**Kick-off memo: low furniture dolly**

Customers of the DIY chains move cupboards, washing machines and heavy boxes through their own homes a few times a year. They want a small wheeled platform to push under a tipped load. We plan to sell 100,000 a year at a shop price below €15, which leaves about €5 to make one.

What it has to do:

- Carry 150 kg, roughly centred. The load may be a stiff cupboard or a soft carton that sags on to the middle. It is lowered by hand, often one edge first.
- Hold the load no more than 120 mm above the floor, so that one person can tip it on.
- Stay within the foot of our smallest cupboard, 600 × 320 mm, in every working position. Anything that sticks out catches feet and door frames.
- Weigh no more than 3 kg.
- Move off in any direction in a narrow hall, steered by pushing the load itself.
- Need a steady push of no more than 100 N at full load on a smooth, hard floor.
- Cross floor strips up to 3 mm high at a walk, without the load sliding off.
- Stand up to runs of up to 50 m at 4 km/h, on dry indoor floors that aren't quite flat.
- Show its rating and instructions on top, in a printed area of at least 130 × 185 mm, readable from standing height.

It mates with nothing except the floor and the underside of the furniture. Processes and suppliers are open. Please come back with a layout, a way to make each piece at this volume, and an honest list of what still needs testing.

The designer's answer:

**1. What one wheel has to carry**

The load is 150 × 9.8 = 1,470 N. I assume four wheels and take these cases:

- Flat floor: 1,470 / 4 = 368 N each.
- Uneven floor: the dolly rocks on two diagonal wheels, 735 N each.
- Hard set-down on one corner: I allow two thirds of the load, 980 N.
- A 3 mm strip: a wheel of 32.5 mm radius needs √(32.5² − 29.5²) / 29.5 = 0.46 of its load as a forward force, so 170 N at 368 N. A strip met while the dolly rocks on two wheels doubles this; the fork's stress there is still to be worked out.

**2. Free to move sideways, yet inside the cupboard's foot**

Two fixed and two swivelling wheels would be cheaper, but can't set off sideways in a hall. Four swivel casters can. Each wheel trails its swivel axis by 20 mm and sweeps a circle of 53 mm radius. The 320 mm limit therefore keeps the axes within 107 mm of the centreline. I put them at ±92 mm, and at ±177 mm lengthwise. The board is 450 × 260 mm, and the swept outline is 460 × 290 mm.

**3. A board that survives a sagging carton**

The worst bending comes from the whole load on the middle with the wheels turned outward, 197 mm away: 735 × 197 / (260 × 18² / 6) = 10 MPa. MDF breaks at about 20 MPa. A 12 mm board would see 23 MPa and fail. A 25 mm board adds 0.6 kg and exceeds the 3 kg limit. So the deck is 18 mm MDF. Birch plywood could be thinner, but it costs more, and dry indoor use allows bare MDF.

**4. Wheel size: push against height**

The wheel slides on a fixed steel sleeve of 8 mm. With greased friction of 0.25, the bore costs 0.25 × 8 / 65 = 3.1% of the load. Rolling adds about 2%, so the push is 0.051 × 1,470 = 75 N. A 50 mm wheel would need about 97 N, with almost nothing left for a drying bore. A 75 mm wheel saves only 10 N for more plastic and steel, and a 100 mm wheel puts the load at 136 mm. I choose 65 mm. Ball bearings in the hub would save up to 45 N, but on paper the target is met without their cost.

**5. A swivel that turns under load**

On plain washers of 20 mm radius with friction 0.2, turning a fork through its 20 mm trail takes 0.2 × 368 = 74 N at each caster, 294 N in all. Setting off sideways would then take about three times the steady push allowed, so the swivel runs on balls.

- The upper ring has 26 balls of 4.76 mm at 20 mm radius, right over the axle. It takes the weight.
- The lower ring has 20 balls at 15.6 mm radius. It takes the pull when a strip tries to tilt the fork: 170 × 40.8 / (20 + 15.6) = 195 N.
- The full rings need no cage. The grooves have a radius of 2.5 mm.
- Top plate and retaining cup are riveted hard against each other by a 7 mm kingpin, so the rivet force bypasses the balls. The cup's rim is then pressed on to the balls and springs back by about 0.1 mm.

The races are coined in soft 1.9 mm sheet. Hardening and grinding would last longer, but the price and the occasional use speak against them.

**6. A fork wider at the top than at the wheel**

The upper ring is 45 mm across its balls, while the wheel needs legs only 25 mm apart. A bent U-strap would need legs as wide as the ring, and a longer axle that bends more. I draw a cup 52 mm across with a skirt all round, necked in to two flat legs. Estimated peak stress at 980 N is 203 MPa. S235 yields at 235 MPa, which leaves little for a strip met on two wheels, so the fork is S355MC, which yields at 355 MPa; this has to be tested.

**7. Keeping the legs together and the wheel free**

A 6 mm rivet axle clamps the legs on to the 25 mm sleeve. The hub is 24 mm long, so it keeps 1 mm of side play however tight the rivet is. The bore has 0.3 mm of play. The 22 mm rim stays about 0.7 mm from the legs even when the hub slides over and tilts within its play.

**8. Grip and print on top**

Two front wheels at a strip can push back with 2 × 170 = 340 N. Rubber with friction 0.5 holds 735 N if it bears the whole load. A carton that sags on to the smooth label needs an average friction of 340 / 1,470 = 0.23, which has to be tested. Four pads, 67 mm across and 3 mm thick, have their centres 9 mm from the swivel axes, so that a stiff load hardly bends the board. An A5 label fits between them.

**Making the pieces**

- Deck: routed in one set-up, underside up; all 16 holes are blind and on that side.
- Pads and label: cut on steel-rule dies from self-adhesive EPDM sheet and PVC film.
- Top plate and cup (DC01), fork (S355MC): blanked from coil, formed, pierced and zinc plated. 400,000 casters a year pay for the dies.
- Kingpin and axle: cold headed in C10C and zinc plated.
- Sleeve: cut from 8 × 0.9 mm steel tube and zinc plated.
- Wheel: moulded in polypropylene; a drill then removes the gate and sizes the bore.

**Bought parts**

- 184 steel balls, 4.76 mm.
- 16 pan-head tapping screws, 4.8 × 16 mm. They enter the board by 14.1 mm and end 3.9 mm below its top.

**Order of assembly**

1. Lay the top plate groove up, grease it, and add the upper balls and the fork with its legs still open.
2. Grease the fork's lower groove and add the lower balls and the cup. At 37 mm across, the cup would not pass between closed legs.
3. Rivet the kingpin, seat the cup's rim, and close the legs on a 25 mm mandrel.
4. Put the greased sleeve in the wheel and both between the legs; rivet the axle.
5. Screw the casters to the deck, swinging each fork aside to reach all four screws.
6. Turn the dolly over; press on pads and label.

**Check against the brief**

- 150 kg: not yet met, as the dolly can tip; its strength is to be tested. On paper the deck sees 10 of 20 MPa and the fork 203 of 355 MPa. Lowering the load one edge first needs that edge between the wheels; further out it can tip the dolly, as noted below. The dolly has no brake, so the printed instructions must also say how to keep it from rolling away.
- Height up to 120 mm: met, 80 + 18 + 3 = 101 mm.
- Within 600 × 320 mm: met, 460 × 290 mm with the wheels swung out, not counting the stop feet.
- Up to 3 kg: met, 2.5 kg without the stop feet.
- Any direction: met; every fork turns full circle.
- Push up to 100 N: to be tested; 75 N calculated with grease.
- 3 mm strips, load stays put: to be tested.
- 50 m runs at 4 km/h: to be tested. The bore carries 368 / (8 × 24) = 1.9 MPa and makes 0.25 × 368 × 1.11 × 8 / 65 = 13 W of heat, both doubled when the dolly rocks on two wheels. Whether polypropylene stands this for 45 s has to be worked out before release; if not, the hub needs a bush of a better bearing material.
- Print area: met, 148 × 210 mm; the text itself is still to be laid out.
- Cost: not costed; quotes for all pieces and the assembly have to be set against the €5 before release. Bare MDF, soft races and plain bores serve it.

Weak spots (the model doesn't yet have the stop feet called for here):

- With the wheels of one side turned inward, they stand 72 mm from the centreline, inside the pad centres at 84 mm. A load set on one side alone can tip the empty dolly. So can a load set on one end alone, where the wheels may stand at 157 mm and the pad centres at 172 mm. Pads further in would narrow the load's footing without curing this: a tilted load would still land on the board's edge, 130 mm out. Before release the board needs stop feet that stand out past all four edges, because a tipping board leans outward with its load; they must clear the swinging wheels and keep within 600 × 320 mm and the spare 0.5 kg. Their gap has to be tested, since it must pass a 3 mm strip with the board bent, and so has a load landing on one corner. How to hold them is still to be worked out: the caster plates and the swinging wheels fill the corners of the board, and feet halfway along its edges would not catch a load on a corner.
- A fully loaded blow against a kerb, or a strip met on two wheels, may bend a leg slightly. Strips and uneven floors are both in the brief, which is why the fork is S355MC and not S235; whether that is enough has to be worked out for 735 N of weight with 340 N from the strip, then tested, and it is harder to draw.
- The soft races bed in by about 0.01 mm, by estimate.

design.py (build123d, millimetres) builds the pieces and their assembly, and ends with product, the parts list, where each made piece names the folder of its shop programs. Its other words: bodies: what moves as one, the first standing still; joins: how the copies of a body hold; joints: a tree, each at 0 in the pose drawn; rolls: how it runs on the floor; order: each copy with the way it comes from, and how far; show: about six seconds of the product at work; set: formed after fitting; along: threaded on before the wire is fixed; carries: the load of its use; yearly: how many are made in a year; spec: the ratings, loads, sizes and flows of such a product.

FILE: design.py
"""Furniture dolly for 150 kg: an MDF deck on four pressed-steel swivel casters."""
from math import cos, radians, sin, tan

from build123d import *


# Deck, pads and label
DECK_L, DECK_W, DECK_T, DECK_R = 450, 260, 18, 20
PAD_D, PAD_T, PAD_X, PAD_Y = 67, 3, 172, 84
LABEL_L, LABEL_W, LABEL_T = 148, 210, 0.1
PILOT_D, PILOT_DEPTH = 3.4, 15

# Casters: front left, front right, back right, back left
CORNERS = [(-1, -1), (1, -1), (1, 1), (-1, 1)]
CASTER_X, CASTER_Y, CASTER_H, TRAIL = 177, 92, 80, 20
SWIVEL = -24
SPINS = [60, 13, 0, 0]
SHEET_T = 1.9  # plate, fork and cup: 14 gauge

# Wheel
WHEEL_D, WHEEL_W, TREAD_CROWN, TREAD_EDGE_R = 65, 22, 0.5, 1.5
RIM_BORE, RIM_LIP_R, WEB_R = 56, 0.5, 1  # a thicker rim or a fuller root would sink in the mould
WEB_T, HUB_D, HUB_L, HUB_BORE = 2.5, 14, 24, 8.3  # the bore is drilled straight and greased
RIBS, RIB_T, RIB_SINK, RIB_ROOT_R = 3, 2, 2, 0.6
DRAFT = 1

# Axle: a rivet with a hollow tail, which clamps both legs on to a sleeve; the hub runs on the sleeve
RIVET_PLAY, SIDE_PLAY = 0.2, 1
SLEEVE_D, SLEEVE_L = HUB_BORE - 0.3, HUB_L + SIDE_PLAY
AXLE_D, AXLE_HEAD_D, AXLE_HEAD_H, CORNER_R = 6, 10, 2, 1
AXLE_HOLE = AXLE_D + RIVET_PLAY
TAIL_BORE, TAIL_DEPTH, TAIL_CONE, ROLL_D = 4, 1, 1, 8.4

# Ball races: two full rings of 3/16 inch balls in coined, greased grooves; as in light casters they are left soft,
# and the balls bed in by about 0.01
BALL_D, GROOVE_R, UPPER_BALLS, LOWER_BALLS = 4.76, 2.5, 26, 20
UPPER_R = TRAIL  # the upper ring passes right over the axle
RACE_PLAY = 0.1  # the riveting tool presses the cup's rim on to the balls, and it springs back so far
RACE_SLOPE, RACE_LIP, CROWN_HOLE = 40, 20, 28  # the crown's S: one groove on top, one beneath
GROOVE_MID = GROOVE_R + SHEET_T / 2
LOWER_R = UPPER_R - 2 * GROOVE_MID * sin(radians(RACE_SLOPE))
RACE_RISE = 2 * GROOVE_MID * (1 - cos(radians(RACE_SLOPE)))

# Top plate, retaining cup and kingpin
PLATE_L, PLATE_W, PLATE_R = 78, 62, 8
HOLES_X, HOLES_Y, HOLE_D = 62, 40, 5.5
DISH_DEPTH, DISH_SLOPE, LIP_SLOPE = 3.4, 25, 40
CUP_D, CUP_SLOPE, CUP_LIP_SLOPE = 37, 75, 40
PIN_D, PIN_HEAD_D, PIN_TAIL_D, PIN_HEAD_H = 7, 11.5, 10.5, 2.5
# setting swells a rivet's shank in its holes; the shanks are drawn as headed

# Screw: pan-head tapping screw 4.8 x 16
SCREW_D, SCREW_L = 4.8, 16
SCREW_HEAD_D, SCREW_HEAD_H, SCREW_TOP_D, SCREW_RIM_H = 9.1, 4, 6.1, 2.3

# Heights above the floor
AXLE_Z = WHEEL_D / 2
PLATE_Z = CASTER_H - SHEET_T  # underside of the flange, and top of the upper balls
CROWN_Z = PLATE_Z - BALL_D  # floor of the fork's upper groove
SEAT_Z = PLATE_Z - DISH_DEPTH  # where plate and cup meet
LOWER_Z = CROWN_Z + RACE_RISE - SHEET_T - RACE_PLAY - BALL_D / 2  # the lower balls lie in the cup
CUP_DEPTH = SEAT_Z - LOWER_Z + BALL_D / 2
DECK_TOP = CASTER_H + DECK_T

# Fork: a drawn cup, necked in to two flat legs; x runs from the swivel axis toward the axle, z from the upper groove
NOSE_R, FRONT_SLOPE, BACK_SLOPE = 6.8, 32, 6
BEND_R, SKIRT_H, NECK_ANGLE = 1.9, 5.5, 50
ROOT_R, ARCH_R = 16, 4  # a leg's front and back edge run into the skirt
BEND_MID = BEND_R + SHEET_T / 2
CROWN_R = UPPER_R + (GROOVE_MID + BEND_MID) * sin(radians(RACE_LIP)) + BEND_R + SHEET_T
FORK_W = SLEEVE_L + 2 * SHEET_T
AXLE_DROP = CROWN_Z - AXLE_Z

CASTERS = [(sx * CASTER_X, sy * CASTER_Y) for sx, sy in CORNERS]
SCREWS = [(x + sx * HOLES_X / 2, y + sy * HOLES_Y / 2) for x, y in CASTERS for sx, sy in CORNERS]


def leg_edges(height):
    """x of a leg's front and back edge at a height above the axle."""
    front, back = radians(FRONT_SLOPE), radians(BACK_SLOPE)
    return (TRAIL - NOSE_R / cos(front) - height * tan(front),
            TRAIL + NOSE_R / cos(back) - height * tan(back))


def race_form(race_r, depth, slope, lip_turns, rim_r):
    """A pressed disc about its mid-plane: flat seat, cone, ball groove at race_r, then the lip's bends."""
    cone = (depth - 2 * GROOVE_MID * (1 - cos(radians(slope)))) / sin(radians(slope))
    seat_r = race_r - 2 * GROOVE_MID * sin(radians(slope)) - cone * cos(radians(slope))
    with BuildPart() as form:
        with BuildSketch(Plane.XZ):
            with BuildLine():
                edge = Line((0, 0), (seat_r, 0))
                edge = JernArc(edge @ 1, edge % 1, GROOVE_MID, slope)
                edge = PolarLine(edge @ 1, cone, slope)
                for turn in [-slope + lip_turns[0], *lip_turns[1:]]:
                    edge = JernArc(edge @ 1, edge % 1, GROOVE_MID, turn)
                Line(edge @ 1, edge @ 1 + (edge % 1) * (rim_r - (edge @ 1).X) / (edge % 1).X)
            trace(line_width=SHEET_T)
        revolve(axis=Axis.Z)
    return form.part


def plate_form():
    form = race_form(UPPER_R, DISH_DEPTH, DISH_SLOPE, [-LIP_SLOPE, 2 * LIP_SLOPE, -LIP_SLOPE], PLATE_L)
    return Pos(Z=SHEET_T / 2) * form


def cup_form():
    form = race_form(LOWER_R, CUP_DEPTH, CUP_SLOPE, [-CUP_LIP_SLOPE], CUP_D / 2 + 2 * SHEET_T)
    return Pos(Z=-SHEET_T / 2) * Rot(X=180) * form


def crown_form(depth):
    """The fork's drawn cup: flat middle, lower groove, upper groove, lip, and a straight wall down to that depth."""
    with BuildPart() as form:
        with BuildSketch(Plane.XZ):
            with BuildLine():
                edge = Line((0, -SHEET_T / 2), (2 * LOWER_R - UPPER_R, -SHEET_T / 2))
                for turn in [RACE_SLOPE, -2 * RACE_SLOPE, RACE_SLOPE + RACE_LIP]:
                    edge = JernArc(edge @ 1, edge % 1, GROOVE_MID, turn)
                edge = JernArc(edge @ 1, edge % 1, BEND_MID, -RACE_LIP - 90)
                Line(edge @ 1, ((edge @ 1).X, -depth))
            trace(line_width=SHEET_T)
        revolve(axis=Axis.Z)
    return form.part


def neck_form(inset):
    """A cone under the skirt, blended into the legs' planes; inset from the fork's outer face."""
    with BuildPart() as form:
        with BuildSketch(Plane.XZ):
            with BuildLine():
                edge = Polyline((0, 0), (CROWN_R - inset, 0), (CROWN_R - inset, -SKIRT_H))
                edge = JernArc(edge @ 1, edge % 1, BEND_R + SHEET_T - inset, -NECK_ANGLE)
                edge = PolarLine(edge @ 1, (edge @ 1).X / sin(radians(NECK_ANGLE)), -90 - NECK_ANGLE)
                Line(edge @ 1, (0, 0))
            make_face()
        revolve(axis=Axis.Z)
        Box(4 * TRAIL, FORK_W - 2 * inset, CASTER_H, align=(Align.CENTER, Align.CENTER, Align.MAX))
        fillet([edge for edge in form.edges(Select.NEW) if edge.center().Z < -1], BEND_R + inset)
        split(bisect_by=Plane.XY.offset(-SKIRT_H), keep=Keep.BOTTOM)
    return form.part


def make_deck():
    with BuildPart() as deck:
        with BuildSketch():
            RectangleRounded(DECK_L, DECK_W, DECK_R)
        extrude(amount=DECK_T)
        with BuildSketch(), Locations(SCREWS):
            Circle(PILOT_D / 2)
        extrude(amount=PILOT_DEPTH, mode=Mode.SUBTRACT)
    return deck.part


def make_pad():
    with BuildPart() as pad:
        with BuildSketch():
            Circle(PAD_D / 2)
        extrude(amount=PAD_T)
    return pad.part


def make_label():
    with BuildPart() as label:
        with BuildSketch():
            Rectangle(LABEL_L, LABEL_W)
        extrude(amount=LABEL_T)
    return label.part


def make_top_plate():
    """Origin: the underside of the dish, where the cup bears."""
    form = plate_form()
    with BuildPart() as plate:
        with BuildSketch():
            RectangleRounded(PLATE_L, PLATE_W, PLATE_R)
            Circle((PIN_D + RIVET_PLAY) / 2, mode=Mode.SUBTRACT)
            with GridLocations(HOLES_X, HOLES_Y, 2, 2):
                Circle(HOLE_D / 2, mode=Mode.SUBTRACT)
        extrude(amount=2 * DISH_DEPTH, both=True)
        add(form, mode=Mode.INTERSECT)
    return plate.part


def make_retaining_cup():
    """Origin: the top of the seat, where the plate bears."""
    form = cup_form()
    with BuildPart() as cup:
        with BuildSketch():
            Circle(CUP_D / 2)
            Circle((PIN_D + RIVET_PLAY) / 2, mode=Mode.SUBTRACT)
        extrude(amount=2 * CUP_DEPTH, both=True)
        add(form, mode=Mode.INTERSECT)
    return cup.part


def make_fork():
    """With its legs closed; they are open until the cup, which is wider than their gap, is riveted in."""
    crown, wall, neck = crown_form(SKIRT_H), crown_form(SKIRT_H + ARCH_R), neck_form(0) - neck_form(SHEET_T)
    axle, root = Vector(TRAIL, -AXLE_DROP), Vector(leg_edges(AXLE_DROP - SKIRT_H)[0], -SKIRT_H)
    front = axle + Vector(-NOSE_R, 0).rotate(Axis.Z, FRONT_SLOPE)
    back = axle + Vector(NOSE_R, 0).rotate(Axis.Z, BACK_SLOPE)
    with BuildPart() as legs:
        # tapered legs with a round nose
        with BuildSketch(Plane.XZ) as leg:
            with BuildLine():
                Polyline(front, root, (-CROWN_R, -SKIRT_H), (-CROWN_R, 0), (leg_edges(AXLE_DROP)[1], 0), back)
                ThreePointArc(back, axle - (0, NOSE_R), front)
            make_face()
            fillet(leg.vertices().sort_by_distance(root)[0], ROOT_R)
            with Locations(axle):
                Circle(AXLE_HOLE / 2, mode=Mode.SUBTRACT)
        extrude(amount=2 * CROWN_R, both=True)
        add(neck, mode=Mode.INTERSECT)
    with BuildPart() as fork:
        # the skirt arches over the wheel
        with BuildSketch(Plane.YZ), Locations((0, -SKIRT_H - ARCH_R)):
            Rectangle(FORK_W, 3 * ARCH_R)
            with Locations((0, -ARCH_R)):
                RectangleRounded(SLEEVE_L, 4 * ARCH_R, ARCH_R, mode=Mode.SUBTRACT)
        extrude(amount=2 * CROWN_R)
        add(wall, mode=Mode.INTERSECT)
        add([crown, legs.part])
        Hole(CROWN_HOLE / 2, depth=SKIRT_H)
    return fork.part


def make_kingpin():
    """As riveted. Origin: the plane where plate and cup meet."""
    with BuildPart() as pin:
        with BuildSketch(Plane.XY.offset(-SHEET_T)):
            Circle(PIN_D / 2)
        extrude(amount=2 * SHEET_T)
        with BuildSketch(Plane.XY.offset(SHEET_T)):
            Circle(PIN_HEAD_D / 2)
        extrude(amount=PIN_HEAD_H)
        with BuildSketch(Plane.XY.offset(-SHEET_T)):
            Circle(PIN_TAIL_D / 2)
        extrude(amount=-PIN_HEAD_H)
        ends = pin.edges().group_by(Axis.Z)
        fillet(ends[0] + ends[-1], CORNER_R)
    return pin.part


def make_wheel():
    face, web = WHEEL_W / 2, WEB_T / 2
    lean = tan(radians(DRAFT))
    shoulder = (WHEEL_D / 2 - TREAD_CROWN, face)
    lip = (RIM_BORE / 2, face)
    roots = [(RIM_BORE / 2 - (face - web) * lean, web), (HUB_D / 2 + (HUB_L / 2 - web) * lean, web)]
    with BuildPart() as wheel:
        with BuildSketch(Plane.XZ) as section:
            with BuildLine():
                Polyline(shoulder, lip, *roots, (HUB_D / 2, HUB_L / 2), (HUB_BORE / 2, HUB_L / 2),
                         (HUB_BORE / 2, 0), (WHEEL_D / 2, 0))
                TangentArc((WHEEL_D / 2, 0), shoulder, tangent=(-lean, 1))
            make_face()
            for corner, radius in [(shoulder, TREAD_EDGE_R), (lip, RIM_LIP_R), (roots[0], WEB_R), (roots[1], WEB_R)]:
                fillet(section.vertices().sort_by_distance(corner)[0], radius)
        revolve(axis=Axis.Z)
        with BuildSketch(), PolarLocations((HUB_D + RIM_BORE) / 4, RIBS):
            Rectangle((RIM_BORE - HUB_D) / 2 + RIB_T, RIB_T + 2 * (face - RIB_SINK) * lean)
        extrude(amount=face - RIB_SINK, taper=DRAFT)
        flanks = [f for f in wheel.faces().filter_by(GeomType.PLANE) if abs(f.normal_at().Z) < 0.5]
        fillet([e for flank in flanks for e in flank.edges().sort_by(Axis.Z)[:-1]], RIB_ROOT_R)
        mirror(about=Plane.XY)
    return wheel.part


def make_sleeve():
    with BuildPart() as sleeve:
        with BuildSketch():
            Circle(SLEEVE_D / 2)
            Circle(AXLE_HOLE / 2, mode=Mode.SUBTRACT)
        extrude(amount=SLEEVE_L / 2, both=True)
    return sleeve.part


def make_axle():
    """As riveted. Origin: midway between the legs; the rolled tail points to +z."""
    end, bead = FORK_W / 2, (ROLL_D - TAIL_BORE) / 4
    with BuildPart() as axle:
        with BuildSketch(Plane.XZ) as section:
            with BuildLine():
                Polyline((ROLL_D / 2, end), (AXLE_D / 2, end), (AXLE_D / 2, -end), (AXLE_HEAD_D / 2, -end),
                         (AXLE_HEAD_D / 2, -end - AXLE_HEAD_H), (0, -end - AXLE_HEAD_H),
                         (0, end - TAIL_DEPTH - TAIL_CONE), (TAIL_BORE / 2, end - TAIL_DEPTH), (TAIL_BORE / 2, end))
                RadiusArc((TAIL_BORE / 2, end), (ROLL_D / 2, end), bead)
            make_face()
            fillet(section.vertices().group_by(Axis.Y)[0].sort_by(Axis.X)[-1], CORNER_R)
        revolve(axis=Axis.Z)
    return axle.part


def make_ball():
    with BuildPart() as ball:
        Sphere(BALL_D / 2)
    return ball.part


def make_screw():
    with BuildPart() as screw:
        with BuildSketch(Plane.XZ):
            Polygon((0, -SCREW_L), (0.5, -SCREW_L), (SCREW_D / 2, 0.8 * SCREW_D - SCREW_L), (SCREW_D / 2, 0),
                    (SCREW_HEAD_D / 2, 0), (SCREW_HEAD_D / 2, SCREW_RIM_H), (SCREW_TOP_D / 2, SCREW_HEAD_H),
                    (0, SCREW_HEAD_H), align=None)
        revolve(axis=Axis.Z)
        with BuildSketch(Plane.XY.offset(SCREW_HEAD_H)):  # cross recess
            Rectangle(SCREW_D, 1)
            Rectangle(1, SCREW_D)
        extrude(amount=-SCREW_HEAD_H / 2, mode=Mode.SUBTRACT)
    return screw.part


PLATES = [Pos(x, y) for x, y in CASTERS]
FORKS = [place * Rot(Z=SWIVEL) for place in PLATES]
AXLES = [place * Pos(TRAIL, 0, AXLE_Z) * Rot(X=90) for place in FORKS]

if __name__ == "__main__":
    deck, pad, label, screw, ball = make_deck(), make_pad(), make_label(), make_screw(), make_ball()
    plate, fork, cup, kingpin = make_top_plate(), make_fork(), make_retaining_cup(), make_kingpin()
    wheel, sleeve, axle = make_wheel(), make_sleeve(), make_axle()
    upper_ring = [Pos(Z=CROWN_Z + BALL_D / 2) * at for at in PolarLocations(UPPER_R, UPPER_BALLS)]
    lower_ring = [Pos(Z=LOWER_Z) * at for at in PolarLocations(LOWER_R, LOWER_BALLS)]
    assembly = Compound(children=[
        Pos(Z=CASTER_H) * deck,  # Deck-1
        Pos(Z=DECK_TOP) * label,  # Label-1
        *[Pos(sx * PAD_X, sy * PAD_Y, DECK_TOP) * pad for sx, sy in CORNERS],  # Pad
        *[place * Pos(Z=SEAT_Z) * plate for place in PLATES],  # Top plate
        *[place * Pos(Z=SEAT_Z) * cup for place in PLATES],  # Retaining cup
        *[place * Pos(Z=SEAT_Z) * kingpin for place in PLATES],  # Kingpin
        *[place * at * ball for place in PLATES for at in upper_ring],  # Upper ball
        *[place * at * ball for place in PLATES for at in lower_ring],  # Lower ball
        *[place * Pos(Z=CROWN_Z) * fork for place in FORKS],  # Fork
        *[place * Rot(Z=spin) * wheel for place, spin in zip(AXLES, SPINS)],  # Wheel
        *[place * sleeve for place in AXLES],  # Axle sleeve
        *[place * axle for place in AXLES],  # Axle
        *[Pos(x, y, PLATE_Z) * Rot(X=180) * screw for x, y in SCREWS],  # Screw
    ])

NUMBERS = range(1, len(CASTERS) + 1)
UP, DOWN = [0, 0, 1], [0, 0, -1]


def copies(name, each, n):
    """The names of caster n's copies of a piece."""
    return [f"{name}-{(n - 1) * each + k + 1}" for k in range(each)]


def caster_steps(n):
    """A caster is built upside down, straight along its axis; each ring of balls is laid into a greased groove."""
    across = list(FORKS[n - 1].y_axis.direction)
    return {"group": f"caster {n}", "steps": [
        {"put": [f"Top plate-{n}"]},
        *[{"put": [ball], "from": DOWN, "travel": 10} for ball in copies("Upper ball", UPPER_BALLS, n)],
        {"put": [f"Fork-{n}"], "from": DOWN, "travel": 15},  # its legs are still open
        *[{"put": [ball], "from": DOWN, "travel": 60} for ball in copies("Lower ball", LOWER_BALLS, n)],
        {"put": [f"Retaining cup-{n}"], "from": DOWN, "travel": 60},
        {"put": [f"Kingpin-{n}"], "from": UP, "travel": 20},  # it replaces the nest's pilot; rivet, then close the legs
        {"group": f"hub {n}", "steps": [{"put": [f"Wheel-{n}"]},
                                        {"put": [f"Axle sleeve-{n}"], "from": across, "travel": 30}]},
        {"put": [f"@hub {n}"], "from": DOWN, "travel": 50},
        {"put": [f"Axle-{n}"], "from": across, "travel": 45}]}


product = {
    "name": "Furniture dolly",
    "yearly": 100000,
    "pieces": {
        "Deck": {"folder": "deck", "material": "MDF", "finish": "MDF"},
        "Label": {"folder": "label", "material": "PVC", "finish": "dark grey plastic"},
        "Pad": {"folder": "pad", "material": "rubber EPDM", "finish": "black rubber"},
        "Top plate": {"folder": "top_plate", "material": "steel DC01", "finish": "zinc steel"},
        "Retaining cup": {"folder": "retaining_cup", "material": "steel DC01", "finish": "zinc steel"},
        "Fork": {"folder": "fork", "material": "steel S355MC", "finish": "zinc steel", "set": True},
        "Kingpin": {"folder": "kingpin", "material": "cold-heading steel C10C", "finish": "zinc steel", "set": True},
        "Axle": {"folder": "axle", "material": "cold-heading steel C10C", "finish": "zinc steel", "set": True},
        "Axle sleeve": {"folder": "axle_sleeve", "material": "mild steel S235", "finish": "zinc steel"},
        "Wheel": {"folder": "wheel", "material": "PP", "finish": "black plastic"},
        "Upper ball": {"bought": f"BALL {BALL_D}"},
        "Lower ball": {"bought": f"BALL {BALL_D}"},
        "Screw": {"bought": f"TAPPING {SCREW_D}x{SCREW_L}"}},
    "bodies": {"deck": ["Deck-1"],
               **{f"fork {n}": [f"Fork-{n}", f"Axle-{n}", f"Axle sleeve-{n}"] for n in NUMBERS},
               **{f"wheel {n}": [f"Wheel-{n}"] for n in NUMBERS}},
    "joins": [["Label-1", "Deck-1", "glue"],
              *[[f"Pad-{n}", "Deck-1", "glue"] for n in NUMBERS],
              *[[f"Kingpin-{n}", f"{piece}-{n}", "stake"] for n in NUMBERS for piece in ("Top plate", "Retaining cup")],
              *[[f"Axle-{n}", f"Fork-{n}", "stake"] for n in NUMBERS]],
    "joints": [*[{"name": f"swivel {n}", "type": "hinge", "on": "deck", "moves": f"fork {n}",
                  "at": [x, y, CROWN_Z], "axis": UP} for n, (x, y) in zip(NUMBERS, CASTERS)],
               *[{"name": f"wheel {n}", "type": "hinge", "on": f"fork {n}", "moves": f"wheel {n}",
                  "at": list(place.position), "axis": list(place.z_axis.direction)} for n, place in zip(NUMBERS, AXLES)]],
    # it rolls whichever way it is pushed; this is the way that the casters trail
    "rolls": {"along": list(-FORKS[-1].x_axis.direction), "wheels": [[f"wheel {n}", f"Wheel-{n}"] for n in NUMBERS]},
    "order": [*[caster_steps(n) for n in NUMBERS],
              {"put": ["Deck-1"]},
              *[{"put": [f"@caster {n}"], "from": DOWN, "travel": 30} for n in NUMBERS],
              # each fork is first swung across the deck, which uncovers all four of its screws
              *[{"put": copies("Screw", len(CORNERS), n), "from": DOWN, "travel": 20} for n in NUMBERS],
              {"put": [f"Pad-{n}" for n in NUMBERS] + ["Label-1"], "from": UP, "travel": 20}],
    "show": [{"move": {"roll": 200}, "seconds": 2},
             {"move": {f"swivel {n}": 360 for n in NUMBERS}, "seconds": 2.5},
             {"move": {"roll": 350}, "seconds": 1.5}],
    "carries": [{"on": [f"Pad-{n}" for n in NUMBERS], "newtons": 1470}],
    # length and width are the deck's; a wheel swings out beyond them
    "spec": {"size": [DECK_L, DECK_W, DECK_TOP + PAD_T], "grams": 2500}}
